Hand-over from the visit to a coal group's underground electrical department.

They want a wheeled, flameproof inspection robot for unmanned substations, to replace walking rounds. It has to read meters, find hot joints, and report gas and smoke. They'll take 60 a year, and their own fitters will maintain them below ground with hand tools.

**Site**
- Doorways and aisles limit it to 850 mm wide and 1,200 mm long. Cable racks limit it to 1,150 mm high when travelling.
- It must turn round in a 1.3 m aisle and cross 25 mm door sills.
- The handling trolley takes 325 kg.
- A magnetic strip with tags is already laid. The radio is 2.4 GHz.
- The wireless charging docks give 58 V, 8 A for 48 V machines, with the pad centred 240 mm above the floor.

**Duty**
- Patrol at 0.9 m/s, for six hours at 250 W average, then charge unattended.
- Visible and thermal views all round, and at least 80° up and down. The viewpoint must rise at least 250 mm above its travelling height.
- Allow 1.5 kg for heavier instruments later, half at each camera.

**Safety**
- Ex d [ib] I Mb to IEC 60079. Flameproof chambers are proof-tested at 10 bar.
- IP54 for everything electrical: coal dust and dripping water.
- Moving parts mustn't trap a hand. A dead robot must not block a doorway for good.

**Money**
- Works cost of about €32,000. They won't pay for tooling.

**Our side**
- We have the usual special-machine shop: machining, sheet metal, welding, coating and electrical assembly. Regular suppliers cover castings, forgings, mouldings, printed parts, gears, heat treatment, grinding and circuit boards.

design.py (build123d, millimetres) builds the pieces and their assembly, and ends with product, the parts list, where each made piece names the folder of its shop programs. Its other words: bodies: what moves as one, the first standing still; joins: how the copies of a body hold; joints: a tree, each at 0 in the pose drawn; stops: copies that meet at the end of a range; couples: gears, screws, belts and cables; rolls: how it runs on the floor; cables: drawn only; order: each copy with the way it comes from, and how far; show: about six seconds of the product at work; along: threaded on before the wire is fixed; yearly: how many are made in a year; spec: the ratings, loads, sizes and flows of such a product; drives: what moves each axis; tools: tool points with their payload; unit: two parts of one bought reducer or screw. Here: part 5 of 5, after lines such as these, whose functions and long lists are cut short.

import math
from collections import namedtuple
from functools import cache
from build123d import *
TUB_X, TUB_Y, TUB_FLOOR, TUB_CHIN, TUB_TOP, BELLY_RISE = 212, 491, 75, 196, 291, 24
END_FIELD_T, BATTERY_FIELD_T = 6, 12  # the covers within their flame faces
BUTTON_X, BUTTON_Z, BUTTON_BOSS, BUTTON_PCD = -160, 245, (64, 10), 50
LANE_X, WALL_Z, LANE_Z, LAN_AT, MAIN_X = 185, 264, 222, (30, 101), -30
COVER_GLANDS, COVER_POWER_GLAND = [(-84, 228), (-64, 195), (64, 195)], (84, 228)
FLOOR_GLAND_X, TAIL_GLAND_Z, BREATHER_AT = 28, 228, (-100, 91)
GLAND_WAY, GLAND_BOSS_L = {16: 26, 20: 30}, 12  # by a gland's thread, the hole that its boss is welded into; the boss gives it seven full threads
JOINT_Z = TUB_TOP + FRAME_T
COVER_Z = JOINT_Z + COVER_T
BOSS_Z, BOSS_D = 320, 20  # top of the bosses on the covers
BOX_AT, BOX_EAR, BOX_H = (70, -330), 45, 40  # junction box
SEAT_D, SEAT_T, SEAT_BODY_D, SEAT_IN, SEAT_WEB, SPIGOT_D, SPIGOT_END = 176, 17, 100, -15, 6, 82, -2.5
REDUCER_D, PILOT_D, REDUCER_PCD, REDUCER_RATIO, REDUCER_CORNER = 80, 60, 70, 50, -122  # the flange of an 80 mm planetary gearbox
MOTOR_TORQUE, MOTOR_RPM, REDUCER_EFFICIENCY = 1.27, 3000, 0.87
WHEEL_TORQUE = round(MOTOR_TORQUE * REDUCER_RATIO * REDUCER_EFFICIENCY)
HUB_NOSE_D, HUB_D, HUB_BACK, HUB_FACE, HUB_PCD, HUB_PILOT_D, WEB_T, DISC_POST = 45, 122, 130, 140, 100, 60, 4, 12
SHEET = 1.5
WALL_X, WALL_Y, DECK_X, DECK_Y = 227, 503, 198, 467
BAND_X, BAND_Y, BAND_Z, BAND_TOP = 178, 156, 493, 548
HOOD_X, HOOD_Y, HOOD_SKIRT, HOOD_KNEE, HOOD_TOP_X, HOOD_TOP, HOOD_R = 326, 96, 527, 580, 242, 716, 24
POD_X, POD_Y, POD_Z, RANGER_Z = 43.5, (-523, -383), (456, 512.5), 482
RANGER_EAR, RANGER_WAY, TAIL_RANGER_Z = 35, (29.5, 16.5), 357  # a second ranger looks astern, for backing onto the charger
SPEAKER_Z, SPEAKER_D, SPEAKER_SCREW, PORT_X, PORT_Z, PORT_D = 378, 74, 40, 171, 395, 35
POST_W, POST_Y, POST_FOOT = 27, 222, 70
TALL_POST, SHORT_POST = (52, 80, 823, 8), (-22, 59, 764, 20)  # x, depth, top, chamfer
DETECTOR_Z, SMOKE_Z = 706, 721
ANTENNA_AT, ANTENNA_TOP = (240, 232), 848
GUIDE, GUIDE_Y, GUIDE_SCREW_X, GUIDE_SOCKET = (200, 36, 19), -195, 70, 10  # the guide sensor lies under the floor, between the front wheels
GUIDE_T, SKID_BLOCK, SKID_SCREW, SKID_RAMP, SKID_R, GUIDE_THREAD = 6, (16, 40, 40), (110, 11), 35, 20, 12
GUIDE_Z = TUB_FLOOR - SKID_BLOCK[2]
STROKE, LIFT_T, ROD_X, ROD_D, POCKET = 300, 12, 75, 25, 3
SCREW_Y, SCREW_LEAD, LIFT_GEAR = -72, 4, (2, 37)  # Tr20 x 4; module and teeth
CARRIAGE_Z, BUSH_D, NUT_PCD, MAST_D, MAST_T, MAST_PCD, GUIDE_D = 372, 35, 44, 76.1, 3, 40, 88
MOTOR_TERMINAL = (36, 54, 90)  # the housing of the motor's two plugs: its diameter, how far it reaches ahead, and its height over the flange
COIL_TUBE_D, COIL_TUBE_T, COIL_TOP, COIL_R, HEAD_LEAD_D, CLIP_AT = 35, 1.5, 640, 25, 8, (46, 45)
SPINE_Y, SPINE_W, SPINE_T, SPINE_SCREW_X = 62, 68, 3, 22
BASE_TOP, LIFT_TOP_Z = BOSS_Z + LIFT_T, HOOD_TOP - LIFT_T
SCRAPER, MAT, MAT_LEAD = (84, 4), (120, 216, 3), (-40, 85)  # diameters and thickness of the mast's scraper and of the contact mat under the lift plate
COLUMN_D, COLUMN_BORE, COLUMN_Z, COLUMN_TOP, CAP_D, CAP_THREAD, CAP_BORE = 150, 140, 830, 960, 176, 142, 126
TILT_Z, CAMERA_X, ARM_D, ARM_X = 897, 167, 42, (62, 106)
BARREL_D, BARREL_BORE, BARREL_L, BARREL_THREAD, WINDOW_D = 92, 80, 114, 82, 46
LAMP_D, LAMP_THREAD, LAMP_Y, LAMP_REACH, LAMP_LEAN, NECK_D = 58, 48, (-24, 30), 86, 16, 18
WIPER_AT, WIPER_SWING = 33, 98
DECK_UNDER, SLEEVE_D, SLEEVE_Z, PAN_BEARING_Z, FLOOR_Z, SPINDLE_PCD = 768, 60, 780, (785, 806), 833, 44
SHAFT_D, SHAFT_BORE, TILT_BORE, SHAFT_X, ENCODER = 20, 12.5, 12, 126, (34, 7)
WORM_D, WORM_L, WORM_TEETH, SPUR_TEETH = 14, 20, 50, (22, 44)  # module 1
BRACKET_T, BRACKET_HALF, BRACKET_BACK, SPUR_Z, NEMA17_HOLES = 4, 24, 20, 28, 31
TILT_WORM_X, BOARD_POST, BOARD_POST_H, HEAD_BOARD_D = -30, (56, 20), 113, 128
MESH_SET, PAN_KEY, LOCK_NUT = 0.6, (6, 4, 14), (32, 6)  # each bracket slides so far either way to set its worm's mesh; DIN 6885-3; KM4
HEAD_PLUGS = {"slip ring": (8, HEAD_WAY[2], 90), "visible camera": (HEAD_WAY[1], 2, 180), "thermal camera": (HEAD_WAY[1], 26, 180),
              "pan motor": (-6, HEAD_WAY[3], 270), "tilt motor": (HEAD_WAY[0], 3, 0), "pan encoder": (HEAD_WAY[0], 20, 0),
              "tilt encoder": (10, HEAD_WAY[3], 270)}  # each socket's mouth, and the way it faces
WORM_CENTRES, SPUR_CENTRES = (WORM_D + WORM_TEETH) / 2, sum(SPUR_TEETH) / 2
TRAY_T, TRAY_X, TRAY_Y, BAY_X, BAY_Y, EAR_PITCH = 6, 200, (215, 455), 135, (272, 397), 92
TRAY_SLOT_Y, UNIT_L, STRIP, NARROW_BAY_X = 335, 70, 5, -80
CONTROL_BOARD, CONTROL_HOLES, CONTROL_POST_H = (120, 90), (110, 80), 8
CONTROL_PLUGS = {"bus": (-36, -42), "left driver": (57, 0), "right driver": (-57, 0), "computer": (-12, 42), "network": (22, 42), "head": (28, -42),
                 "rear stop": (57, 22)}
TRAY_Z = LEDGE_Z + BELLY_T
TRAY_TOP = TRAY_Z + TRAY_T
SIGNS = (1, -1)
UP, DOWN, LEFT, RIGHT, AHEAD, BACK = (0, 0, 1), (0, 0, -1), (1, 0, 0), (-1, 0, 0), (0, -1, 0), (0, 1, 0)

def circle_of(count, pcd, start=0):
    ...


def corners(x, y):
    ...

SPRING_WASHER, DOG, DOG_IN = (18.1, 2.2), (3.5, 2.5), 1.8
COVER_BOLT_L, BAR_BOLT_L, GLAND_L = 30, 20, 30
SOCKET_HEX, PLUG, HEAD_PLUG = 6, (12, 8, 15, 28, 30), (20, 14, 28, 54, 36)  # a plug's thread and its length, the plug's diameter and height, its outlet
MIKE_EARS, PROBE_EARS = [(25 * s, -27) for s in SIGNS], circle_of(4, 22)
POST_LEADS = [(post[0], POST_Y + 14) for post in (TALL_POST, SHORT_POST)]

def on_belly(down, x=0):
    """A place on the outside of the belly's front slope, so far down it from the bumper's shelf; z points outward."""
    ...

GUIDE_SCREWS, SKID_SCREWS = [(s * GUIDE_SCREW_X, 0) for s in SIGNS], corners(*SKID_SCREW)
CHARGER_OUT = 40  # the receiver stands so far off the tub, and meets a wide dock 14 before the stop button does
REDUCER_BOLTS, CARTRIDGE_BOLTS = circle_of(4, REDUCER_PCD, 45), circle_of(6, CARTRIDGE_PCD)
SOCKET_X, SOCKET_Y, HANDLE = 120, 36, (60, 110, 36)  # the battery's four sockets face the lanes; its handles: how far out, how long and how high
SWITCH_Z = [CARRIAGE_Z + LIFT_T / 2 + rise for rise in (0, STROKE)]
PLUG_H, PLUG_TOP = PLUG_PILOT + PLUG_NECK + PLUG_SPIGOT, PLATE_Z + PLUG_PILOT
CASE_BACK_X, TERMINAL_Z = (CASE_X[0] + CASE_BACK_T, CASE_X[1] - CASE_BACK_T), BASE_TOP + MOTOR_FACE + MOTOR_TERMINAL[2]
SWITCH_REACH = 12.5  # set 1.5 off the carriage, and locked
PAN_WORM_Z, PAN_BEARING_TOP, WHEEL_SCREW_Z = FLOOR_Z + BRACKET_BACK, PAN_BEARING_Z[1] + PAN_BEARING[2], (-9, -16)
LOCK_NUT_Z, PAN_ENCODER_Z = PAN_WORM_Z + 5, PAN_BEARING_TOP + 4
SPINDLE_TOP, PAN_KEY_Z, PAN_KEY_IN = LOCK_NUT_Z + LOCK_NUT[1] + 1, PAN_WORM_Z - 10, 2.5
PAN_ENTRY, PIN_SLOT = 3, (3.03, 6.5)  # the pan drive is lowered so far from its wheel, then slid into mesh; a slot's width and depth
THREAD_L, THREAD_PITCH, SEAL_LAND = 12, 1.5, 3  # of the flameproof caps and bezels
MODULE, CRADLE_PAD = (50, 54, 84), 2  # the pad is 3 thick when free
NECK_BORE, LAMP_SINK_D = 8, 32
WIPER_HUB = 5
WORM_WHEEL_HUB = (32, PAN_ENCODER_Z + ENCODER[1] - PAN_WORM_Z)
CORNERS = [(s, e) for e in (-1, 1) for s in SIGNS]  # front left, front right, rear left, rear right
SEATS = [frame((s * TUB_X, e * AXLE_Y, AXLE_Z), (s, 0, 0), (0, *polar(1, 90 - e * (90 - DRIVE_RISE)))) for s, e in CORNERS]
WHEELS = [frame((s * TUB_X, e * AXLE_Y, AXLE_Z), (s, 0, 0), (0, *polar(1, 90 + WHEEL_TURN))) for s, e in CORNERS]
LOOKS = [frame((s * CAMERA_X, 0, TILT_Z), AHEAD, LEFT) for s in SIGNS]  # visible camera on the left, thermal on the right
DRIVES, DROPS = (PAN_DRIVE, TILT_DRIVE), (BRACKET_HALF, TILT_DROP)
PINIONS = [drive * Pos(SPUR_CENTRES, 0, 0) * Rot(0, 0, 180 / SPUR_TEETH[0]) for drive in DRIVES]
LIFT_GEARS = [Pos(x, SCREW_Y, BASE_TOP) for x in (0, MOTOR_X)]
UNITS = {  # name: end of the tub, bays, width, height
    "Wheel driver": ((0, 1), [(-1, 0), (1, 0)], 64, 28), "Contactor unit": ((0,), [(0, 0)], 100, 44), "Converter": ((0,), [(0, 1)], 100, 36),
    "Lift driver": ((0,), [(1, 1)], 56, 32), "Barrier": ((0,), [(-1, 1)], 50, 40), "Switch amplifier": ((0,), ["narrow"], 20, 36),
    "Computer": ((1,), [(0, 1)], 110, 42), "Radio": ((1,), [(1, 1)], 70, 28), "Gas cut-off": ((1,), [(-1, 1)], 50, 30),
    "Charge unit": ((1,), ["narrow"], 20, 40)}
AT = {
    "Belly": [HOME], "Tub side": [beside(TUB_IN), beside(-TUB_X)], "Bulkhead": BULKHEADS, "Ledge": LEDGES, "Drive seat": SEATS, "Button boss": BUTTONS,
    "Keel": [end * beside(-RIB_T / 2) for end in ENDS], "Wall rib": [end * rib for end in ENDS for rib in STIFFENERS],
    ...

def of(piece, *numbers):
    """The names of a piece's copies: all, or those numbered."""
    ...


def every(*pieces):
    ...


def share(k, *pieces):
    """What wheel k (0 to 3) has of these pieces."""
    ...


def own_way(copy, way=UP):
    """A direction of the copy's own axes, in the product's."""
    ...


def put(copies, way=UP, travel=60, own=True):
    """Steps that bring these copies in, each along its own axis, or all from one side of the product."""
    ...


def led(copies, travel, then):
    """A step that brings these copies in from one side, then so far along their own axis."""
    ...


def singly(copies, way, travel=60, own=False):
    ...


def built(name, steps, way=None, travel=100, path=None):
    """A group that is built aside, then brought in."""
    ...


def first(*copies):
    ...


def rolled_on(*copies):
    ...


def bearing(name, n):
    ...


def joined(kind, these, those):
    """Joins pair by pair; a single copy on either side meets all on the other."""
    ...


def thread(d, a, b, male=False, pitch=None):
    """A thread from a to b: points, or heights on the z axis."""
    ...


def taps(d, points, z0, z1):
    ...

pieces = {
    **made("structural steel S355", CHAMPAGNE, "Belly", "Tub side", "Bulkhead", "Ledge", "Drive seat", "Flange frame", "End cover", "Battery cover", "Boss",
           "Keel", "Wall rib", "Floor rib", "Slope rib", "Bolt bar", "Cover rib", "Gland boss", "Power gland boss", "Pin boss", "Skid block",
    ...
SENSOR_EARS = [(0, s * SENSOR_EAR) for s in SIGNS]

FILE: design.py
for name, threads in {
    **{name: [thread(10, 0, SPRING_WASHER[1] - length, True)] for name, length in (("Cover bolt", COVER_BOLT_L), ("Bar bolt", BAR_BOLT_L))},
    **{name: [thread(d, 0, -length, True, 1.5)] for name, d, length in (
        ("Gland", 16, GLAND_BOSS_L), ("Power gland", 20, GLAND_BOSS_L), ("Antenna coupler", 20, GLAND_BOSS_L), ("Breather", 20, BATTERY_FIELD_T))},
    "Lock nut": [thread(SHAFT_D, 0, LOCK_NUT[1], pitch=1)], "Spindle": [thread(SHAFT_D, SPINDLE_TOP - DECK_UNDER, LOCK_NUT_Z - DECK_UNDER - 2, True, 1)],
    "Worm wheel": [thread(5, (0, -WORM_WHEEL_HUB[0] / 2, z), (0, -SHAFT_D / 2, z)) for z in WHEEL_SCREW_Z], "Guide sensor": taps(5, GUIDE_SCREWS, 0, GUIDE_THREAD),
    "Wheel set screw": [thread(5, 0, DOG[1] - 8, True)],
    "Trunnion set screw": [thread(5, 0, DOG[1] - 12, True)],
    **{name: [thread(20, 0, -10, True, 1.5)] for name in ("Stop button", "Main switch")}, "Limit switch": [thread(12, SPINE_T, -SWITCH_REACH, True, 1)],
    "Antenna": [thread(12, 0, -14, True, 1.75)], "Lead nut": taps(5, circle_of(4, NUT_PCD, 45), 0, -10),
    **{name: [thread(16, 0, -GLAND_BOSS_L, True, 1.5), thread(plug[0], SOCKET_HEX + plug[1], SOCKET_HEX, True, 1)]
       for name, plug in (("Bushing", PLUG), ("Receptacle", HEAD_PLUG))},
    **{name: [thread(plug[0], SOCKET_HEX + 1, SOCKET_HEX + plug[1], pitch=1)] for name, plug in (("Plug", PLUG), ("Head plug", HEAD_PLUG))},
    "Disc standoff": [thread(5, 0, -6, True), thread(5, DISC_POST, DISC_POST - 8)], "Board standoff": [thread(3, 0, -6, True), thread(3, CONTROL_POST_H, 1)],
    "Board post": [thread(3, 0, -6, True), thread(3, BOARD_POST_H, BOARD_POST_H - 8)], "Stepper": taps(3, corners(NEMA17_HOLES / 2, NEMA17_HOLES / 2), 0, -5),
    "Coupling": [thread(6, (27.5, 0, 30), (16, 0, 30))], "Reducer": taps(6, REDUCER_BOLTS, SEAT_IN, SEAT_IN - 12),
    "Speaker": taps(4, corners(SPEAKER_SCREW, SPEAKER_SCREW), 0, -6), "Microphone": taps(4, MIKE_EARS, 0, -6), "Thermometer": taps(3, PROBE_EARS, 0, -6),
    "Wiper": [thread(3, (WIPER_HUB, 0, 3.5), (1.5, 0, 3.5))], "Gas detector": taps(3, SENSOR_EARS, 0, 8), "Smoke sensor": taps(3, SENSOR_EARS, 0, 8),
    **{name: [thread(d, s * (mouth - SEAL_LAND), s * (mouth - THREAD_L), pitch=THREAD_PITCH)] for name, d, mouth, s in (
        ("Column", CAP_THREAD, COLUMN_TOP - COLUMN_Z, 1), ("Barrel", BARREL_THREAD, BARREL_L / 2, 1), ("Thermal barrel", BARREL_THREAD, BARREL_L / 2, -1),
        ("Lamp body", LAMP_THREAD, 0, 1))},
    **{name: [thread(d, -SEAL_LAND, -THREAD_L, True, THREAD_PITCH)] for name, d in (
        ("Head cap", CAP_THREAD), ("Barrel cap", BARREL_THREAD), ("Lamp bezel", LAMP_THREAD))},
}.items():
    pieces[name]["threads"] = threads

for name in ("Disc screw", "Lip screw", "Nose screw", "Probe screw", "Ranger screw", "Post screw", "Wiper set screw", "Hood screw", "Head screw",
             "Cartridge bolt", "Guide screw", "Button screw", "Tab screw", "Bumper screw", "Drain screw", "Earth screw", "Base screw",
             "Cap lock screw", "Lock screw"):
    pieces[name]["finish"] = "stainless steel"

WHEEL_NAMES = ["front left wheel", "front right wheel", "rear left wheel", "rear right wheel"]
bodies = {
    "chassis": of("Belly"),
    **{name: share(k, "Reducer output", "Axle", "Coupling", "Coupling set screw", "Axle key", "Inner spacer", "Hub", "End washer", "Axle bolt", "Rim",
                   "Wheel web", "Tyre", "Wheel bolt", "Disc standoff", "Wheel disc", "Disc screw")
       + of("Axle bearing inner", k + 1, k + 5) for k, name in enumerate(WHEEL_NAMES)},
    "lead screw": every("Lead screw", "Lift bearing inner") + ["Lift gear-1", "Gear set screw-1"],
    "lift motor": ["Lift motor shaft-1", "Lift gear-2", "Gear set screw-2"],
    "mast": every("Carriage", "Guide bush", "Mast", "Mast plug", "Lead nut", "Nut screw", "Lift plate", "Head flange", "Head base", "Head screw", "Spindle",
                  "Spindle screw", "Pan seal", "Pan bearing inner", "Pan inner spacer", "Slip ring stator", "Spindle ring", "Mast O-ring", "Head O-ring",
                  "Pan key", "Lock nut", "Earth screw", "Base screw")
    + of("Lift screw", 5, 6, 7, 8) + of("Base dowel", 3, 4, 5) + ["Bushing-3", "Plug-3", "Encoder rotor-1", "Worm wheel-1"],
    "head": every("Pan hub", "Column", "Arm", "Pan bearing outer", "Pan outer spacer", "Circlip", "Encoder stator", "Slip ring rotor", "Tilt bearing outer",
                  "Tilt seal", "Pan bracket", "Tilt bracket", "Worm bearing outer", "Stepper", "Stepper screw", "Bracket screw", "Dowel", "Board post",
                  "Head board", "Head cap", "Cap O-ring", "Cap lock screw")
    + of("Board screw", 5, 6, 7, 8),
    "cameras": every("Tilt shaft", "Tilt bearing inner", "Barrel", "Trunnion", "Trunnion set screw", "Sun shield", "Lamp neck", "Lead bush", "Lamp body",
                     "Lamp module", "Lamp bezel", "Lamp glass", "Lamp O-ring", "Camera bezel", "Thermal bezel", "Barrel cap", "Barrel O-ring", "Camera window",
                     "Thermal window", "Window guard", "Cradle", "Cradle pad", "Zoom camera", "Thermal camera", "Wiper motor", "Wiper bush",
                     "Wheel set screw", "Thermal barrel", "Lock screw")
    + ["Encoder rotor-2", "Worm wheel-2"],
    **{f"{axis} worm": [f"{axis.title()} worm-1", f"Worm gear-{n}", f"Spur set screw-{n}", *of("Worm nut", n, n + 2),
                        *of("Worm bearing inner", 2 * n - 1, 2 * n)] for n, axis in ((1, "pan"), (2, "tilt"))},
    **{f"{axis} motor": [f"Stepper shaft-{n}", f"Pinion-{n}", f"Spur set screw-{n + 2}"] for n, axis in ((1, "pan"), (2, "tilt"))},
    "wiper": every("Wiper shaft", "Wiper", "Wiper set screw"),
}

# Screws, set screws and nuts are set with thread locker, and glands and switches with thread sealant; the cover bolts have spring washers.
# The flameproof threads of caps and lamp bezels are greased against galling, drawn up with a spanner and held by their lock screws.
joins = [
    # MIG, tight inside and out: the tub, its covers and the wheels; 309L wire where stainless meets the tub.
    # Tub and covers are stress-relieved at 580 C before their flame faces and bores are cut
    *joined("weld", every("Tub side", "Bulkhead", "Button boss", "Flange frame", "Bumper", "Keel", "Wall rib", "Floor rib", "Slope rib", "Skid block")
            + every("Charge post", "Lead sleeve") + of("Gland boss", 7, 8), of("Belly")),
    *[pair for some in (of("Gland boss")[:6], of("Power gland boss")[:4], of("Keel"), of("Wall rib"), of("Bolt bar"))
      for pair in joined("weld", some, of("Bulkhead"))],
    *[[rib, wall, "weld"] for rib in of("Floor rib") for wall in of("Bulkhead")],
    *[pair for rib in ("Keel", "Wall rib") for pair in joined("weld", of(rib), of("Bolt bar"))],
    *joined("weld", of("Slope rib"), of("Keel")), *joined("weld", of("Slope rib", 2, 3, 1, 4), of("Tub side")),
    *joined("weld", of("Gland boss")[8:], of("End cover")), *joined("weld", of("Power gland boss")[4:], of("End cover")),
    *joined("weld", of("Bolt bar"), of("Flange frame")), *[[bar, side, "weld"] for bar in of("Bolt bar") for side in of("Tub side")],
    *joined("weld", of("Cover rib"), of("End cover")), *joined("weld", of("Tub side"), of("Flange frame")),
    *joined("weld", of("Bulkhead"), of("Flange frame")), *[[wall, side, "weld"] for wall in of("Bulkhead") for side in of("Tub side")],
    *joined("weld", of("Ledge"), of("Tub side")), *joined("weld", of("Tyre guard"), of("Tub side")),
    *joined("weld", of("Drive seat", 1, 3, 2, 4), of("Tub side")), *joined("weld", of("Boss", 1, 2), of("End cover", 1)),
    *joined("weld", of("Boss")[2:10] + of("Pin boss"), of("Battery cover")), *joined("weld", of("Wheel web"), of("Rim")),
    ["Coil tube-1", "Lift base-1", "weld"],
    # TIG, corner to corner and dressed flush outside: the shells. Seams that don't show, as from band to soffit, are stitched 15 in 75
    *joined("weld", ["Nose wrap-1", "Pod wrap-1"], of("Nose end")), *joined("weld", of("Pod side"), of("Pod wrap")),
    *joined("weld", every("Pod side", "Pod wrap", "Nose tab"), of("Nose wrap")), ["Tail wrap-1", "Tail end-1", "weld"],
    *[pair for piece in ("Front gusset", "Gusset", "Pillar") for pair in joined("weld", of(piece), of("Flank"))],
    *[[band, flank, "weld"] for band in of("Band") for flank in of("Flank")],
    *joined("weld", of("Band"), every("Soffit", "Mid deck")),
    *joined("weld", every("Rear wall", "Rear panel", "Tall post front", "Short post front", "Tall post side", "Short post side"), of("Mid deck")),
    *joined("weld", of("Rear wall"), of("Gusset")), *joined("weld", every("Rear wall", "Tall post side", "Short post side"), of("Rear panel")),
    *joined("weld", of("Corner floor"), of("Rear wall")),
    *joined("weld", of("Tall post side"), of("Tall post front")), *joined("weld", of("Short post side"), of("Short post front")),
    *joined("weld", every("Hood face", "Hood cheek", "Hood rest"), of("Hood wrap")), *joined("weld", of("Hood cheek"), of("Hood face")),
    # TIG: mast and head
    *joined("weld", every("Carriage", "Mast plug"), of("Mast")), ["Head flange-1", "Head base-1", "weld"],
    *joined("weld", every("Pan hub", "Arm"), of("Column")),
    *[pair for some in (every("Camera bezel", "Thermal bezel"), of("Trunnion"), of("Sun shield"), of("Lamp neck"))
      for pair in joined("weld", some, every("Barrel", "Thermal barrel"))],
    *joined("weld", of("Lamp body"), of("Lamp neck")),
    # pressed; bought bearings, seals, dowels and clinch nuts are drawn at their nominal sizes
    *joined("press", of("Axle bearing inner", 1, 5, 2, 6, 3, 7, 4, 8), of("Axle")),
    *joined("press", of("Axle seal"), of("Bearing cap")),
    *joined("press", of("Guide bush"), of("Carriage")), *joined("press", of("Dowel"), of("Pan bracket")),
    *joined("press", of("Ranger nut")[:3], of("Pod wrap")), *joined("press", of("Ranger nut")[3:], of("Tail end")),
    *joined("press", of("Base dowel"), every("Pin boss", "Mast plug") + 2 * of("Lift plate")), *joined("press", of("Tab nut"), of("Front gusset")),
    ["Lift bearing outer-1", "Lift base-1", "press"], ["Pan seal-1", "Head base-1", "press"], ["Wiper bush-1", "Camera bezel-1", "press"],
    *joined("press", of("Lift bearing inner"), of("Lead screw")), *joined("press", of("Case nut"), of("Case back")),
    *joined("press", of("Pan bearing outer"), of("Pan hub")), *joined("press", of("Tilt bearing outer"), of("Arm")),
    *joined("press", of("Tilt seal"), of("Arm")), *joined("press", of("Worm bearing outer"), every("Pan bracket", "Tilt bracket")),
    # bonding agent, cured with the rubber: the tyres; cement: the windows; retaining compound: the small units; their own adhesive: pads, strips and mat
    *joined("glue", of("Tyre"), of("Rim")),
    ["Camera window-1", "Camera bezel-1", "glue"], ["Wiper motor-1", "Camera bezel-1", "glue"],
    *joined("glue", every("Thermal window", "Window guard"), of("Thermal bezel")), *joined("glue", of("Lamp glass"), of("Lamp bezel")),
    *joined("glue", of("Encoder stator"), ["Pan hub-1", "Arm-1"]), ["Encoder rotor-2", "Tilt shaft-1", "glue"],
    ["Slip ring stator-1", "Spindle-1", "glue"],
    *joined("glue", of("Lead bush"), of("Lamp neck")), *joined("glue", of("Battery pad", 1, 3, 2, 4), of("Battery strap")),
    *joined("glue", of("Cradle pad"), of("Cradle")),
    *joined("glue", of("Guard pad"), of("Tyre guard")), *joined("glue", every("Floor seal", "Case bush"), of("Lift base")),
    *joined("glue", every("Roof seal", "Contact mat"), of("Hood wrap")),
]


def hinge(name, parent, body, at, axis, *limits):
    return {"name": name, "type": "hinge", "on": parent, "moves": body, "at": tuple(at), "axis": axis, **({"range": limits} if limits else {})}


joints = [
    *[hinge(name, "chassis", name, place.position, LEFT) for name, place in zip(WHEEL_NAMES, WHEELS)],
    # Each switch comes on 8 mm before its stop, and the last 25 mm down are at 5 mm/s. At any height, 20 N on the contact mat cut the way down within 1 mm,
    # and the driver runs the lift 30 mm up again.
    {"name": "lift", "type": "slide", "on": "chassis", "moves": "mast", "at": (0, 0, CARRIAGE_Z), "axis": UP, "range": [0, STROKE]},
    hinge("lead screw", "chassis", "lead screw", LIFT_GEARS[0].position, UP), hinge("lift motor", "chassis", "lift motor", LIFT_GEARS[1].position, UP),
    # the slip ring lets the pan run on past a whole turn; pan and tilt stop when an encoder lags by 1 degree, and turn back by 10
    hinge("pan", "mast", "head", (0, 0, FLOOR_Z), UP, -180, 180), hinge("tilt", "head", "cameras", (0, 0, TILT_Z), LEFT, -90, 90),
    *[hinge(f"{axis} {part}", "head", f"{axis} {part}", places[n].position, way) for n, (axis, way) in enumerate((("pan", LEFT), ("tilt", UP)))
      for part, places in (("worm", DRIVES), ("motor", PINIONS))],
    hinge("wiper", "cameras", "wiper", AT["Wiper"][0].position, AHEAD, 0, WIPER_SWING),
]


def wheel_end(k):
    (s, e), n = CORNERS[k], k + 1
    out = (s, 0, 0)
    return [
        {"put": share(k, "Reducer", "Reducer output", "Wheel motor", "Wheel brake", "Wheel encoder"), "path": [(-45 * s, 0, 0), (0, 54 * e, 26), (0, 0, 220)]},
        *put(share(k, "Reducer screw")),
        *built(f"cartridge {n}", [*first(f"Axle-{n}"), *put([f"Axle key-{2 * n - 1}"], LEFT, 15), *put([f"Coupling-{n}"], DOWN),
                                  *put([f"Coupling set screw-{n}"], travel=20), *put([f"Cartridge-{n}"], UP, 130), *rolled_on(f"Cartridge O-ring-{n}"),
                                  *put(bearing("Axle bearing", n), travel=80), *put(share(k, "Inner spacer", "Outer spacer")),
                                  *put(bearing("Axle bearing", n + 4)), *put([f"Axle key-{2 * n}"], LEFT, 15),
                                  *built(f"cap {n}", [*first(f"Bearing cap-{n}"), *put([f"Axle seal-{n}"], DOWN, 20)], out, 40), *put(share(k, "Cap screw"))],
               out, 60),
        *put(share(k, "Cartridge bolt"), travel=30), *put(share(k, "Hub"), travel=40)]


def wheel(k):
    return [*built(WHEEL_NAMES[k], [*first(*share(k, "Rim")), *put(share(k, "Wheel web")), *put(share(k, "Tyre"), travel=110)], (CORNERS[k][0], 0, 0), 110),
            *[step for piece in ("End washer", "Axle bolt", "Wheel bolt", "Disc standoff", "Wheel disc", "Disc screw")
              for step in put(share(k, piece), travel=30)]]


def worm_drive(n, axis):
    return [*first(f"{axis} bracket-1"), *put([f"{axis} worm-1"], travel=125), *put(bearing("Worm bearing", 2 * n - 1), travel=30),
            *put(bearing("Worm bearing", 2 * n), travel=20), *put([f"Worm nut-{n}"], travel=15),
            {"put": [f"Stepper-{n}", f"Stepper shaft-{n}"], "from": own_way(f"Stepper-{n}", LEFT), "travel": 60},
            *put(of("Stepper screw")[4 * n - 4:4 * n], travel=15), *put([f"Worm gear-{n}"], travel=25), *put([f"Worm nut-{n + 2}"], travel=15),
            *put([f"Pinion-{n}"], travel=25), *put(of("Spur set screw", n, n + 2), travel=8)]


def camera(n, tube, bezel, inside):
    ahead = dict(way=AHEAD, travel=110, own=False)
    return built(f"camera {n}", [
        *first(f"{tube}-1"), *put(bezel), *put([f"Trunnion-{n}"], DOWN), *put([f"Sun shield-{n}"]), *put([f"Lamp neck-{n}"]), *put([f"Lamp body-{n}"], BACK),
        *inside, {"put": [f"Lead bush-{n}"], "in_place": "poured"},
        *built(f"cradle {n}", [*first(f"Cradle-{n}"), *put([("Zoom camera-1", "Thermal camera-1")[n - 1]], **ahead), *put([f"Cradle pad-{n}"], DOWN)], BACK,
               120),
        *built(f"barrel cap {n}", [*first(f"Barrel cap-{n}"), *rolled_on(f"Barrel O-ring-{n}")], BACK), *put([f"Lamp module-{n}"], **ahead),
        *built(f"lamp {n}", [*first(f"Lamp bezel-{n}"), *put([f"Lamp glass-{n}"], DOWN), *rolled_on(f"Lamp O-ring-{n}")], AHEAD),
        *put(of("Lock screw", n, 2 * n + 1, 2 * n + 2), travel=15)], (SIGNS[n - 1], 0, 0), 40)


def encoder(n):
    return [f"Encoder stator-{n}", f"Encoder rotor-{n}"]


order = [
    # the tub is welded, then fitted out
    *first("Belly-1"), *put(of("Tub side", 1)), *put(of("Tub side", 2), DOWN), *put("Bulkhead", UP, 220, False),
    *put(every("Keel", "Wall rib", "Floor rib"), UP, 220, False), *put("Slope rib", BACK, 120), *put("Ledge", RIGHT, 20),
    *put(of("Gland boss")[:8] + of("Power gland boss")[:4]), *put("Drive seat"), *put("Button boss"), *put("Bolt bar"), *put("Flange frame"),
    *put("Charge post"), *put("Lead sleeve"), *put("Tyre guard", LEFT),
    *built("bumper", [*first("Bumper-1"), *put("Bumper screw", travel=10)], tuple(on_belly(0).z_dir), 60), *put("Skid block", DOWN),
    *[step for some in (of("Gland", 1, 2, 3) + of("Power gland", 1, 2), of("Gland", 4, 5, 6) + of("Power gland", 3, 4)) for step in led(some, 80, (0, 0, 120))],
    *put(["Gland-7"], travel=220), *[step for k in range(4) for step in wheel_end(k)], *led(["Gland-8"], 80, (0, 0, 120)),
    *put(every("Stop button", "Main switch"), travel=70), *put("Button screw", travel=10), *put("Battery", travel=230),
    *[step for n in (1, 2) for step in built(f"strap {n}", [*first(f"Battery strap-{n}"), *put(of("Battery pad", n, n + 2), DOWN)], UP, 70)],
    *put("Strap screw"), *built("front tray", [
        *first("Tray-1"), *put(of("Wheel driver", 1, 2) + every("Contactor unit", "Converter", "Lift driver", "Barrier", "Switch amplifier")),
        *put(of("Unit screw")[:14])], UP),
    *built("rear tray", [
        *first("Tray-2"), *put(of("Wheel driver", 3, 4) + every("Computer", "Radio", "Gas cut-off", "Charge unit", "Board standoff")),
        *put(of("Unit screw")[14:]), *put("Control board"), *put(of("Board screw")[:4])], UP),
    *put("Tray screw"),
    *[step for k in range(2) for step in built(f"cover {k + 1}", [
        *first(f"End cover-{k + 1}"), *put(of("Gland boss")[8 + 3 * k:11 + 3 * k] + of("Power gland boss", 5 + k) + of("Boss")[2 * k:2]),
        *put(of("Cover rib")[3 * k:3 * k + 3], UP, own=False),
        *put((of("Gland")[8:] + ["Power gland-5"], of("Bushing", 1, 2) + every("Receptacle", "Antenna coupler"))[k]),
        *rolled_on(f"End cover seal-{k + 1}")], UP)],
    *built("cover 3", [*first("Battery cover-1"), *put(of("Boss")[2:10] + of("Pin boss")), *put(of("Base dowel", 1, 2) + of("Breather")),
                       *rolled_on("Battery cover seal-1")], UP),
    *put(every("Cover bolt", "Bar bolt")), *put("Junction box"), *put(of("Boss screw")[:2]), *put("Charge receiver"), *put(of("Boss screw")[6:]),
    *built("skid", [*first("Guide plate-1"), *put("Guide sensor"), *put(of("Guide screw")[:2])], DOWN, 40), *put(of("Guide screw")[2:]),
    *put("Guard pad", LEFT),

    # The lift stands on the battery cover, and comes off in one piece. Its bearings are pressed on the bench, with no force through their balls: the upper
    # one onto the bare screw, then the screw into the lower one, whose inner ring rests on an anvil through the hole in the base.
    *built("lift base", [
        *first("Lift base-1"), *put("Coil tube"), *put(bearing("Lift bearing", 1)),
        *built("lead screw", [*first("Lead screw-1", "Lead nut-1"), *put(bearing("Lift bearing", 2)), *put(["Lift gear-1"], DOWN),
                              *put(["Gear set screw-1"], travel=12)], UP),
        *put("Guide rod"), *put(of("Rod screw", 1, 2))], UP),
    *put(of("Lift screw")[:4]), *put(every("Motor spacer", "Cable clip")), *put("Clip screw"), *put("Floor seal"), *put("Case bush"),
    *built("lift motor", [*first("Lift motor-1", "Lift motor shaft-1"), *put("Motor plate", DOWN), *put(["Lift gear-2"], DOWN),
                          *put(["Gear set screw-2"], travel=12)], UP),
    *put("Motor screw", travel=50),
    *built("carriage", [*first("Carriage-1"), *put("Mast"), *put("Mast plug"), *put("Guide bush"), *put(["Bushing-3", "Base dowel-3"])], UP, 400),
    *put("Nut screw", travel=25), *put("Spine", BACK), *put("Spine foot screw"), *put("Limit switch", travel=25),
    *built("lift top", [*first("Lift top-1"), *put("Guide ring"), *put("Ring screw"), *rolled_on("Scraper-1")], UP),
    *put(of("Rod screw", 3, 4) + of("Spine top screw")),
    *built("case back", [*first("Case back-1"), *put("Case nut", travel=10)], BACK), *put(of("Case screw")[:4], travel=15),
    *built("case", [*first("Lift case-1"), *rolled_on("Motor grommet-1", "Grease plug-1")], path=[(0, -30, 0), (0, 0, 400)]),
    *put(of("Case screw")[4:], travel=15),
    *put(of("Plug", 1, 2) + of("Head plug"), travel=30),

    # waist and hood
    *built("waist", [
        *first("Mid deck-1"), *put(["Band-2"]), *singly(every("Rear wall", "Rear panel"), DOWN), *put("Corner floor", DOWN, own=False),
        *singly(of("Gusset"), DOWN), *put("Flank", LEFT), *put("Pillar", LEFT), *put("Front gusset", AHEAD, own=False), *put("Tab nut", travel=10),
        *put("Soffit", AHEAD, own=False), *put(["Band-1"]), *put(every("Tall post front", "Short post front")),
        *put(["Tall post side-1", "Short post side-1"], travel=15), *put(["Tall post side-2", "Short post side-2"], DOWN, 15),
        {"put": of("Smoke sensor"), "path": [(0, 0, -10), (0, 90, 0)]}, *put(of("Post screw", 3, 4)), *put("Grommet", DOWN),
        *put("Antenna"), {"put": of("Antenna nut"), "path": [(0, 0, -20), (-80, 0, 0), (0, 0, -200)]}], UP, 420),
    *put("Waist washer"), *put(of("Boss screw")[2:6]),
    *built("hood", [
        *first("Hood wrap-1"), *put("Hood face", AHEAD), *put(of("Hood cheek", 1, 3)), *put(of("Hood cheek", 2, 4), DOWN),
        *put("Hood rest", DOWN), *put("Roof seal", DOWN), *put("Contact mat")], path=[(0, 0, 4), (0, 0, 330)]),
    *put("Hood screw"), *led(of("Gas detector"), 4, (0, 0, 260)), *put(of("Post screw", 1, 2), travel=100),
    *put("Mast O-ring"), *built("lift plate", [*first("Lift plate-1"), *put(of("Base dowel", 4, 5))], UP), *put(of("Lift screw")[4:]), *put("Head O-ring"),

    # the head is built on the bench, and plugged in while it hangs over the lift plate; its lead then coils down into its base
    *put(["Plug-3"], travel=30),
    *built("head", [
        *first("Head base-1"), *put("Head flange", DOWN), *put("Spindle", DOWN, 130), *put("Spindle screw"), *put("Pan seal"),
        *built("housing", [
            *first("Pan hub-1"), *put("Column"), *put("Arm"), *put(bearing("Pan bearing", 2), DOWN),
            *put(every("Pan inner spacer", "Pan outer spacer"), DOWN), *put(bearing("Pan bearing", 1), DOWN), *put("Circlip", DOWN)], UP),
        *put("Spindle ring", travel=150), *put(encoder(1), travel=150), {"put": of("Pan key"), "path": [(-10, 0, 0), (0, 0, 140)]},
        *put(["Worm wheel-1"], travel=140), *put("Lock nut", travel=120),
        *put(every("Slip ring stator", "Slip ring rotor"), travel=130),
        *built("pan drive", [*worm_drive(1, "Pan"), *put("Dowel", DOWN, 15)], path=[(0, PAN_ENTRY, 0), (0, 0, 140)]),
        *built("tilt drive", worm_drive(2, "Tilt"), UP, 140), *put("Bracket screw", travel=140),
        {"put": encoder(2), "path": [(-10, 0, 0), (0, 0, 90)]}, {"put": ["Worm wheel-2"], "path": [(0, 18, 0), (0, 0, 100)]}, *put("Tilt shaft", travel=260),
        *put(bearing("Tilt bearing", 1)), *put(bearing("Tilt bearing", 2)), *put("Tilt seal"),
        *camera(1, "Barrel", "Camera bezel", [*put("Wiper bush", DOWN, 130), *put("Camera window", DOWN, 130),
                                              *put(every("Wiper motor", "Wiper shaft"), DOWN, 130), *put("Wiper"), *put("Wiper set screw", travel=8)]),
        *camera(2, "Thermal barrel", "Thermal bezel", [*put("Thermal window", DOWN, 130), *put("Window guard")]),
        *put("Trunnion set screw", travel=14), *put("Wheel set screw"), *put("Board post", travel=140), *put("Head board"),
        *put(of("Board screw")[4:])], UP),
    *put("Head screw", travel=20), *put(every("Earth screw", "Base screw"), travel=15),
    *built("head cap", [*first("Head cap-1"), *rolled_on("Cap O-ring-1")], UP), *put("Cap lock screw", travel=15),

    # Nose and tail slide on last, and off first for service. The rear cover's four leads are then unplugged through the hatch; it is raised 10 and drawn
    # 111 aft on the slack of the leads inside, and these are unplugged under it.
    *built("nose", [
        *first("Nose wrap-1"), *put("Nose end", AHEAD), *built("pod", [*first("Pod wrap-1"), *put(of("Ranger nut")[:3], travel=10)], UP, 60),
        *put(["Pod side-1"]), *put(["Pod side-2"], DOWN), *put("Nose tab", BACK, own=False), *put("Drain screw", travel=10),
        *put(every("Name plate", "Mark plate")), *put("Plate rivet"), *put(["Ranger-1"]), *put(of("Ranger screw", 1, 2)),
        *put(every("Speaker", "Microphone", "Thermometer"), DOWN), *put(every("Nose screw", "Probe screw"))], AHEAD, 450),
    *built("tail", [*first("Tail end-1"), *put(of("Ranger nut")[3:], travel=10), *put("Tail wrap", BACK), *put(["Ranger-2"]), *put(of("Ranger screw", 3, 4))],
           BACK, 300),
    *put(every("Lip screw", "Tab screw")),
    *[step for k in range(4) for step in wheel(k)],
]


def cable(d, *way):
    """A cable along corners, each bent to three diameters; a body's name says on what the corners after it ride."""
    body, spots = "chassis", []
    for step in way:
        if isinstance(step, str):
            body = step
        else:
            spots.append((body, Vector(step)))
    legs = [b - a for (_, a), (_, b) in zip(spots, spots[1:])]
    through = [(*spots[0], legs[0])]
    for (body, corner), a, b in zip(spots[1:], legs, legs[1:]):
        back = 3.05 * d * math.tan(math.radians(a.get_angle(b)) / 2)
        through += [(body, corner - a.normalized() * back, a), (body, corner + b.normalized() * back, b)][:1 + (back > 0.05)]
    return {"d": d, "finish": "black rubber",
            "through": [[body, [round(v, 2) for v in at], [round(v, 4) for v in way.normalized()]] for body, at, way in [*through, (*spots[-1], legs[-1])]]}


def front(*way):
    """Corners that are given as on the rear tray, turned round to the front."""
    return [(-x, -y, z) for x, y, z in way]


def flank_of(unit):
    """Where a unit's sockets end across the tray, measured from its middle."""
    return UNITS[unit][2] / 2 + STRIP


LOW, HIGH, OVERHEAD = TRAY_TOP + 12, TRAY_TOP + 21, JOINT_Z - 22  # the three levels of wiring on a tray
NEAR, FAR = ([y + s * (UNIT_L / 2 + STRIP) for y in BAY_Y] for s in (-1, 1))
BOX_TOP, BOARD_TOP, HEAD_SOCKET_Z = BOSS_Z + BOX_H, TRAY_TOP + CONTROL_POST_H + 1.6, FLOOR_Z + BOARD_POST_H + 1.6 + 3
DRIVER_X, CONTACTOR_X, TERMINAL_Y = BAY_X - flank_of("Wheel driver"), flank_of("Contactor unit"), SCREW_Y - MOTOR_TERMINAL[1]
GLAND_FOOT = COVER_Z - END_FIELD_T
GLAND_SEAT = GLAND_FOOT + GLAND_BOSS_L
GLAND_A, GLAND_B, GLAND_C = COVER_GLANDS
COIL = [(*polar(COIL_R * math.sqrt(2), -45 - 90 * k), 354 + 4.25 * k) for k in range(66)]
PLUG_RISE, HEAD_PLUG_RISE = (plug[3] - plug[2] / 2 for plug in (PLUG, HEAD_PLUG))  # from a socket's seat to its plug's outlet
SERVICE_LOOP = [(*polar(50, 45 * k), PLUG_TOP + PLUG_RISE + 0.96 * k) for k in range(13)]  # lets the head be lifted 400 off the mast before it is unplugged
NOSE_LOOP_Y, NOSE_LOOP_Z = -245, 440  # where the slack of the nose's leads turns back
# the corners of each camera lead's loop, from the middle of the tilt axis
CAMERA_LOOPS = ((53, 0, 24), (48, -20, 27), (25, -20, 27)), ((48, 0, 42), (46, 27, 17), (31, 46, 17))


def control_plug(name):
    return CONTROL_PLUGS[name][0], BAY_Y[0] + CONTROL_PLUGS[name][1], BOARD_TOP + 4


def drive_leads(k):
    s, e = CORNERS[k]
    motor, encoder = ((SEATS[k] * Pos(p)).position for p in ((140, 0, REDUCER_CORNER + 40), (210, 0, REDUCER_CORNER + 34)))
    up = lambda x: [(s * x, e * TRAY_SLOT_Y, TRAY_Z - 16), (s * x, e * TRAY_SLOT_Y, HIGH + 1), (s * x, e * FAR[0], HIGH + 1)]
    return [cable(7, motor, (s * 156, motor.Y, motor.Z), *up(156)), cable(5, encoder, (s * 141, encoder.Y, encoder.Z), *up(141))]


def through_cover(gland, top):
    """From the tray's upper level up through a gland of the end cover."""
    return [(gland[0], FAR[0] + 2, OVERHEAD), (*gland, OVERHEAD), (*gland, top)]


def from_plug(gland):
    """Where the lead leaves a plug on the rear cover."""
    return gland[0] + PLUG[4], gland[1], GLAND_SEAT + PLUG_RISE


def from_battery(s, e):
    """From one of the battery's sockets out into the lane beside it."""
    return [(s * SOCKET_X, e * SOCKET_Y, WALL_Z), (s * LANE_X, e * SOCKET_Y, WALL_Z)]


def to_box(column, row, z):
    """Down into one of the junction box's entries."""
    entry_at = BOX_AT[0] + 15 * column, BOX_AT[1] + 25 * row
    return [(*entry_at, z), (*entry_at, BOX_TOP)]


def slack_to_box(x, column, z):
    """Aft from a sensor in the nose, and back to the junction box's front row."""
    return [(x, NOSE_LOOP_Y, z), (BOX_AT[0] + 15 * column, NOSE_LOOP_Y, z), *to_box(column, -1, z)]


def riser(plug, d):
    """Where a lead of that diameter comes up through the head board."""
    x, y, way = HEAD_PLUGS[plug]
    return tuple(Vector(x, y) + Vector(*polar(3.1 * d, way)))[:2]


def to_head_board(plug, d, z):
    return [(*riser(plug, d), z), (*riser(plug, d), HEAD_SOCKET_Z), (*HEAD_PLUGS[plug][:2], HEAD_SOCKET_Z)]


def camera_leads(n):
    s, top, plug = SIGNS[n], MODULE[1] / 2, ("visible camera", "thermal camera")[n]
    loop, lamp = [(x, y, TILT_Z + z) for x, y, z in CAMERA_LOOPS[n]], lambda r: (LOOKS[n] * Rot(0, 0, s * LAMP_LEAN) * Pos(0, r, 0)).position
    # from the shaft's slot to the board the lead hangs free: the whole loop follows the tilt, not its first span alone
    return [cable(4, "cameras", (s * (CAMERA_X - MODULE[0] / 2), 0, TILT_Z), (loop[0][0], 0, TILT_Z), "head", *loop, *to_head_board(plug, 4, TILT_Z + 30)),
            cable(3, "cameras", lamp(top + 1), lamp(LAMP_REACH - LAMP_SINK_D / 2))]


# Rails
#   48 V: the battery, over 2 x 6 mm2 to the 50 A slow fuse in the contactor unit; the leads' own fuses are at the battery's sockets.
#     Through the contactor and branch fuses: 4 x 10 A (20 A for seconds) to the wheel drivers, 6 A to the lift driver. Past it: 4 A to the converter.
#   58 V, 8 A: the charge receiver, through the charge unit's relay, diode and 10 A fuse to the battery's charge socket. No current can come out that way.
#     The receiver feeds the relay's coil through second contacts of main switch and methane cut-off, so either parts it from the battery.
#   24 V: the converter, 6 A; barrier and switch amplifier, and through the control board 3 A for computer, radio, methane cut-off and the head.
#     The head has two feeds, each on a 2 A fuse, slip ring and pin: 0.9 A for cameras, lamps and logic, and 1.3 A from the stop circuit for its three motors.
#   12 V intrinsically safe: the barrier, 0.75 A, for the guide sensor and the nose's sensors; the methane cut-off, 0.5 A, for the posts' sensors.
#   8.2 V intrinsically safe: the switch amplifier, for the lift's two switches and its contact mat.
#   12 V and 5 V in the head: the head board; cameras 0.6 A, encoders and logic 0.2 A, and the wiper 0.1 A from the motors' feed.
#   Outside the flameproof housings, only the sheathed cables of lift motor, head and charge receiver are not intrinsically safe;
#     the first two lie under the shells.
#     The charge receiver is encapsulated, and dead away from its dock; its lead runs to the tub in a steel sleeve.
# Drivers and inputs
#   Each wheel's motor and brake: its wheel driver, 4 x 1.5 + 2 x 0.5 mm2; its encoder: the same driver, a screened lead of its own.
#   The lift motor and its encoder: the lift driver. Its two switches: the switch amplifier, whose outputs are the driver's home and limit inputs.
#     The contact mat: its third channel, which takes away the driver's enable for the way down when the mat is pressed or its lead breaks.
#   The drivers and the battery hang on the control board's CAN bus, and the control board on the computer's RS485.
#   Guide sensor, rangers and thermometer: the barrier's RS485 port; microphone and speaker: its audio ports. Its Ethernet goes to the radio's switch,
#     and so to the computer, which steers by the strip and stops for what the ranger at the leading end sees.
#   Gas detector and smoke sensor: the methane cut-off, which passes their readings to the computer on RS485.
#   Pan and tilt steppers, their encoders, the lamps and the wiper's pulse: the head board. The cameras: the computer's Ethernet, through both boards.
#   Both stop buttons and the control board's relay lie in series with the contactor's coil and the head's motor feed: each cuts all eight drives,
#     and the brakes fall in. A diode keeps a short in the head's cable from feeding the coil, and the controller checks that this feed falls at each stop.
#   The main switch and the methane cut-off's contact lie in series in the battery's on-off input: gas shuts off every rail, with no software between.
#     Only the detector stays on, from the cut-off's standby cell.
# Each lead ends in a keyed plug. Leads that share a way are drawn as one sheath, and those of lamps and wiper as ending on their camera
cables = [
    # the battery's main and data leads; unplugged, its four leads fold into the lanes beside it
    cable(13, *from_battery(-1, -1), (-LANE_X, -191, WALL_Z), (MAIN_X, -191, WALL_Z), (MAIN_X, -NEAR[0], WALL_Z)),
    cable(4, *from_battery(1, -1), (LANE_X, -205, WALL_Z), (80, -205, WALL_Z), (80, -243, WALL_Z), (CONTACTOR_X, -243, WALL_Z)),
    # from the receiver through the charge unit to the battery
    cable(7, (MAIN_X, TUB_Y + CHARGER_OUT + 4, TAIL_GLAND_Z),
          (MAIN_X, TRAY_SLOT_Y, TAIL_GLAND_Z), (MAIN_X, TRAY_SLOT_Y, HIGH + 5), (NARROW_BAY_X, TRAY_SLOT_Y, HIGH + 5),
          (NARROW_BAY_X, NEAR[1], HIGH + 5)),
    cable(7, *from_battery(-1, 1), (-LANE_X, 190, WALL_Z), (-LANE_X, 240, OVERHEAD), (-LANE_X, 460, OVERHEAD), (NARROW_BAY_X, 460, OVERHEAD),
          (NARROW_BAY_X, FAR[1], OVERHEAD)),
    cable(4, (flank_of("Gas cut-off") - BAY_X, 415, LOW), (NARROW_BAY_X - flank_of("Charge unit"), 415, LOW)),
    # the rear drivers' feed, the bus and the barrier's Ethernet run through the battery's chamber
    cable(11, (-MAIN_X, -NEAR[0], WALL_Z), (-MAIN_X, -191, WALL_Z), (LANE_X, -191, LANE_Z), (LANE_X, 191, LANE_Z), (124, 191, WALL_Z), (124, NEAR[0], WALL_Z)),
    cable(8, (111, NEAR[0], LOW), (111, 200, LOW - 13), (-111, 200, LOW - 13), (-111, NEAR[0], LOW)),
    cable(8, (-CONTACTOR_X, -243, LOW), (-80, -243, LOW), (-80, -178, LOW - 12), (-LANE_X, -178, LANE_Z), (-LANE_X, 178, LANE_Z),
          (control_plug("bus")[0], 178, BOARD_TOP + 4), control_plug("bus")),
    cable(6, (140, -NEAR[1], OVERHEAD + 1), (140, -172, OVERHEAD + 1), (LAN_AT[0], -172, OVERHEAD + 1), (LAN_AT[0], -172, LAN_AT[1]), (LAN_AT[0], 172, LAN_AT[1]),
          (LAN_AT[0], 172, OVERHEAD + 1), (140, 172, OVERHEAD + 1), (140, 290, OVERHEAD + 1), (120, 320, OVERHEAD + 1), (120, NEAR[1], HIGH)),
    # the battery's on-off input, through the main switch and the methane cut-off
    cable(4, *from_battery(1, 1), (LANE_X, 168, WALL_Z), (42, 168, WALL_Z), (42, 168, TAIL_GLAND_Z), (42, 470, TAIL_GLAND_Z), (-10, 470, BUTTON_Z),
          (BUTTON_X + 9, 470, BUTTON_Z)),
    cable(4, (BUTTON_X, 465, BUTTON_Z + 9), (BUTTON_X, 465, HIGH + 1), (-150, FAR[1], HIGH + 1)),
    *[lead for k in range(4) for lead in drive_leads(k)],
    # front tray
    *[cable(8, (s * CONTACTOR_X, -255, LOW + 2), (s * DRIVER_X, -255, LOW + 2)) for s in SIGNS],
    *[cable(6, (s * 22, -FAR[0], LOW + 2), (s * 22, -NEAR[1], LOW + 2)) for s in SIGNS],
    cable(5, *front((42, FAR[0], LOW), (42, 333, LOW), (76, 333, LOW), (76, 370, LOW), (BAY_X - flank_of("Lift driver"), 370, LOW))),
    cable(4, *front((-flank_of("Converter"), 415, LOW), (NARROW_BAY_X + flank_of("Switch amplifier"), 415, LOW))),
    cable(5, *front((-30, FAR[1], LOW), (-30, 460, LOW), (-120, 460, LOW), (-120, FAR[1], LOW))),
    cable(4, *front((NARROW_BAY_X, FAR[1], HIGH + 6), (NARROW_BAY_X, 455, HIGH + 6), (120, 455, HIGH + 6), (120, FAR[1], HIGH + 6))),
    cable(5, *front((-BUTTON_X - 9, 470, BUTTON_Z), (-BUTTON_X - 25, 470, BUTTON_Z), (72, 470, HIGH - 2), (72, 295, HIGH - 2), (CONTACTOR_X, 295, HIGH - 2))),
    # the guide sensor's lead rises straight through the floor
    cable(5, (FLOOR_GLAND_X, GUIDE_Y, GUIDE_Z + GUIDE[2] - GUIDE_SOCKET), (FLOOR_GLAND_X, GUIDE_Y, 223), (126, -255, 223), (126, -TRAY_SLOT_Y, 223),
          (126, -TRAY_SLOT_Y, HIGH), (126, -NEAR[1], HIGH)),
    # lift motor and its encoder
    cable(7, *front((116, NEAR[1], HIGH + 5), (116, 342.5, HIGH + 5), (COVER_POWER_GLAND[0], 328, OVERHEAD), *through_cover(COVER_POWER_GLAND, TERMINAL_Z)),
          (-COVER_POWER_GLAND[0], TERMINAL_Y, TERMINAL_Z)),
    cable(5, *front((BAY_X - flank_of("Lift driver"), 392, HIGH + 6), (GLAND_C[0], 392, HIGH + 6), *through_cover(GLAND_C, TERMINAL_Z)),
          (-GLAND_C[0], TERMINAL_Y, TERMINAL_Z)),
    # the sensors of nose and tail, and the lift's switches and mat, on separate terminals of the junction box
    cable(7, *front((-118, NEAR[1], OVERHEAD), (-118, 343, OVERHEAD), (GLAND_A[0], 328, OVERHEAD), *through_cover(GLAND_A, 388)), *to_box(0, 1, 388)),
    cable(5, *front((NARROW_BAY_X, NEAR[1], OVERHEAD - 2), (GLAND_B[0], 335, OVERHEAD), *through_cover(GLAND_B, 380)), *to_box(-1, 1, 380)),
    # the nose's four leads have slack for the nose to slide ahead of the box, where they are plugged
    cable(4, (PORT_X, 60 - WALL_Y, PORT_Z), (PORT_X, -420, PORT_Z), (PORT_X, -390, NOSE_LOOP_Z), *slack_to_box(PORT_X, 1, NOSE_LOOP_Z)),
    cable(4, (0, POD_Y[0] + 26.5, RANGER_Z - 9), *slack_to_box(0, 0, RANGER_Z - 9)),
    cable(4, (0, 42 - WALL_Y, SPEAKER_Z), (0, -445, SPEAKER_Z), (0, -390, NOSE_LOOP_Z), *slack_to_box(0, -1, NOSE_LOOP_Z)),
    cable(4, (-PORT_X, 45 - WALL_Y, PORT_Z), (-PORT_X, NOSE_LOOP_Y, PORT_Z), (20, NOSE_LOOP_Y, PORT_Z), *to_box(-1, 0, PORT_Z)),
    cable(4, (0, SPINE_Y + 20, SWITCH_Z[1]), (0, 96, SWITCH_Z[1]), (0, 96, 640), (50, 80, 560), (50, 80, 460), (130, 80, 400), (130, BOX_AT[1], 400),
          *to_box(1, 0, 400)),
    cable(4, (0, SPINE_Y + 20, SWITCH_Z[0]), (0, 105, SWITCH_Z[0]), (120, 105, SWITCH_Z[0]), (120, BOX_AT[1] + 25, SWITCH_Z[0]), *to_box(1, 1, SWITCH_Z[0])),

    cable(4, (*MAT_LEAD, HOOD_TOP + SHEET - 10), (*MAT_LEAD, 420), (-140, MAT_LEAD[1], 420), (-140, BOX_AT[1], 420), *to_box(0, 0, 420)),
    # the tail's ranger has slack for the tail to slide off
    cable(4, (20, WALL_Y + SHEET - 28, TAIL_RANGER_Z), (20, 450, TAIL_RANGER_Z), (20, 410, 390), (20, 290, 390), (70, 290, 390), (70, 440, 390), (175, 440, 390),
          (175, BOX_AT[1] - 20, 390), (115, BOX_AT[1] - 20, 390), (115, BOX_AT[1] - 20, BOSS_Z + 25), (BOX_AT[0] + 25, BOX_AT[1] - 20, BOSS_Z + 25)),
    # rear tray
    *[cable(4, control_plug(side), (s * DRIVER_X, BAY_Y[0], BOARD_TOP + 4)) for s, side in zip(SIGNS, ("left driver", "right driver"))],
    *[cable(6, control_plug(plug), (CONTROL_PLUGS[plug][0], NEAR[1], BOARD_TOP + 4)) for plug in ("computer", "network")],
    cable(5, (flank_of("Computer"), 415, LOW), (BAY_X - flank_of("Radio"), 415, LOW)),
    cable(5, (-30, FAR[1], LOW), (-30, 460, LOW), (-120, 460, LOW), (-120, FAR[1], LOW)),
    cable(5, (-BUTTON_X - 9, 470, BUTTON_Z), (-BUTTON_X - 25, 470, BUTTON_Z), (76, 470, HIGH), (76, control_plug("rear stop")[1], HIGH), control_plug("rear stop")),
    # the rear cover's leads are plugged outside it, and have slack inside: the antenna's, and those of the posts' sensors to the methane cut-off
    cable(5, (104, NEAR[1], HIGH + 2), (COVER_POWER_GLAND[0], 335, OVERHEAD), *through_cover(COVER_POWER_GLAND, GLAND_FOOT)),
    cable(5, (*COVER_POWER_GLAND, GLAND_SEAT + GLAND_L), (*COVER_POWER_GLAND, 440), (*ANTENNA_AT, 440), (*ANTENNA_AT, BAND_Z - 14)),
    cable(5, (-117, NEAR[1], HIGH + 3), (-117, 342, HIGH + 3), (GLAND_B[0], 326, OVERHEAD), *through_cover(GLAND_B, GLAND_FOOT)[1:]),
    cable(5, from_plug(GLAND_B), (-18, *from_plug(GLAND_B)[1:]), (-18, GLAND_B[1], 410), (*POST_LEADS[0], 410), (*POST_LEADS[0], DETECTOR_Z),
          (TALL_POST[0], POST_Y - SHEET, DETECTOR_Z)),
    cable(4, (-128, NEAR[1], HIGH + 3), (-128, 336, HIGH + 3), (GLAND_A[0], 320, OVERHEAD), *through_cover(GLAND_A, GLAND_FOOT)[1:]),
    cable(4, from_plug(GLAND_A), (-40, *from_plug(GLAND_A)[1:]), (*POST_LEADS[1], from_plug(GLAND_A)[2]), (*POST_LEADS[1], SMOKE_Z - 28)),
    # The head's cable: a loop under the rear cover, and from the flameproof plug on it to the clip on the lift's base, then a spring coil round the tube
    # inside the mast, up to the bushing; all its turns stretch, not the middle one alone
    cable(HEAD_LEAD_D, control_plug("head"), (control_plug("head")[0], 200, BOARD_TOP + 4), (-32, 200, OVERHEAD - 1), (-32, 316, OVERHEAD - 1),
          (GLAND_C[0], 316, OVERHEAD - 1), (*GLAND_C, OVERHEAD - 1), (*GLAND_C, GLAND_FOOT)),
    cable(HEAD_LEAD_D, (GLAND_C[0], GLAND_C[1] - HEAD_PLUG[4], GLAND_SEAT + HEAD_PLUG_RISE), (GLAND_C[0], 140, GLAND_SEAT + HEAD_PLUG_RISE),
          (CLIP_AT[0], 95, BASE_TOP + 6), (CLIP_AT[0], 20, BASE_TOP + 6), *COIL[:33], "mast", *COIL[33:], (-COIL_R, 22, 658), (0, 0, 688),
          (0, 0, PLUG_TOP - GLAND_BOSS_L)),
    # the slip ring's lead, from its plug round the head's base and up the spindle; the two feeds and their return have two of the plug's pins each
    cable(4, "mast", (PLUG[4], 0, PLUG_TOP + PLUG_RISE), *SERVICE_LOOP, (0, 0, SERVICE_LOOP[-1][2]), (0, 0, SPINDLE_TOP - 20)),
    # inside the head
    cable(4, "head", (0, 0, SPINDLE_TOP + 7), (0, 0, SPINDLE_TOP + 19.5), (42, 15, SPINDLE_TOP + 19.5), (42, 15, 914), *to_head_board("slip ring", 4, 914)),
    cable(3, "head", *to_head_board("pan motor", 3, PAN_WORM_Z + SPUR_CENTRES + 21)),
    cable(3, "head", (riser("tilt motor", 3)[0], 21 - WORM_CENTRES, 912), *to_head_board("tilt motor", 3, 912)),
    cable(2, "head", (-ENCODER[0] / 2, 0, FLOOR_Z - 6), (-24, 0, FLOOR_Z - 6), (-24, 0, FLOOR_Z + 7), (-42, 0, FLOOR_Z + 7), (-42, 24, FLOOR_Z + 7),
          (-42, 24, 930), *to_head_board("pan encoder", 2, 930)),
    cable(2, "head", (ARM_X[0], 0, TILT_Z - 15), (52, 0, TILT_Z - 15), (52, 10, TILT_Z - 24), (48, 33, TILT_Z - 24), (48, 33, 934),
          *to_head_board("tilt encoder", 2, 934)),
    *camera_leads(0), *camera_leads(1),
    cable(1.5, "cameras", *[(LOOKS[0] * Pos(0, y, z)).position for y, z in ((WIPER_AT, 20), (WIPER_AT, 14), (MODULE[1] / 2, 14))]),
]

product = {
    "name": "Wheeled flameproof mine inspection robot",
    "yearly": 60,
    "pieces": pieces,
    "bodies": bodies,
    "joins": joins,
    "joints": joints,
    "stops": [{"joint": "lift", "at": 0, "between": ["Lift plate-1", "Guide ring-1"]},
              {"joint": "lift", "at": STROKE, "between": ["Guide bush-1", "Lift top-1"]}],
    "couples": [
        {"follows": "lead screw", "drive": "lift", "ratio": -360 / SCREW_LEAD, "between": ["Lead screw-1", "Lead nut-1"], "unit": True},
        {"follows": "lift motor", "drive": "lead screw", "ratio": -1, "between": ["Lift gear-2", "Lift gear-1"]},
        {"follows": "pan worm", "drive": "pan", "ratio": -WORM_TEETH, "between": ["Pan worm-1", "Worm wheel-1"]},
        {"follows": "tilt worm", "drive": "tilt", "ratio": WORM_TEETH, "between": ["Tilt worm-1", "Worm wheel-2"]},
        *[{"follows": f"{axis} motor", "drive": f"{axis} worm", "ratio": -SPUR_TEETH[1] / SPUR_TEETH[0], "between": [f"Pinion-{n}", f"Worm gear-{n}"]}
          for n, axis in ((1, "pan"), (2, "tilt"))]],
    "drives": [
        *[{"joint": name, "by": share(k, "Reducer", "Reducer output"), "rated": WHEEL_TORQUE, "peak": 2 * WHEEL_TORQUE, "speed": 6 * MOTOR_RPM / REDUCER_RATIO,
           "brake": True} for k, name in enumerate(WHEEL_NAMES)],
        {"joint": "lift", "by": every("Lift motor", "Lift motor shaft"), "rated": 1000, "peak": 1500, "speed": 20},
        # the steppers give 0.27 N m at these speeds, and the worms pass 43 % of it and lock themselves
        {"joint": "pan", "by": ["Stepper-1", "Stepper shaft-1"], "rated": 10, "peak": 11, "speed": 30},
        {"joint": "tilt", "by": ["Stepper-2", "Stepper shaft-2"], "rated": 8, "peak": 11, "speed": 40},
        {"joint": "wiper", "by": every("Wiper motor", "Wiper shaft"), "rated": 0.05, "peak": 0.1, "speed": 120}],
    "tools": [{"on": "Barrel-1", "at": (CAMERA_X, -BARREL_L / 2, TILT_Z), "payload_kg": 0.75},
              {"on": "Thermal barrel-1", "at": (-CAMERA_X, -BARREL_L / 2, TILT_Z), "payload_kg": 0.75}],
    "rolls": {"along": AHEAD, "wheels": [[name, f"Tyre-{k + 1}"] for k, name in enumerate(WHEEL_NAMES)]},
    "cables": cables,
    "order": order,
    "show": [{"move": {"roll": 600}, "seconds": 1.5}, {"move": {"lift": STROKE, "pan": 70}, "seconds": 1.5},
             {"light": True, "move": {"tilt": -35, "wiper": WIPER_SWING}, "seconds": 0.8},
             {"move": {"pan": -110, "tilt": 30, "wiper": 0}, "seconds": 1.5}, {"move": {"lift": 0, "pan": 0, "tilt": 0}, "seconds": 1.2}],
    "spec": {"size": [749, 1100, 1009], "grams": 296000, "volts": 48, "watts": 250, "run_hours": 6, "ip": 54, "loads": [{"in": "Belly-1", "bar": 10}]},
}
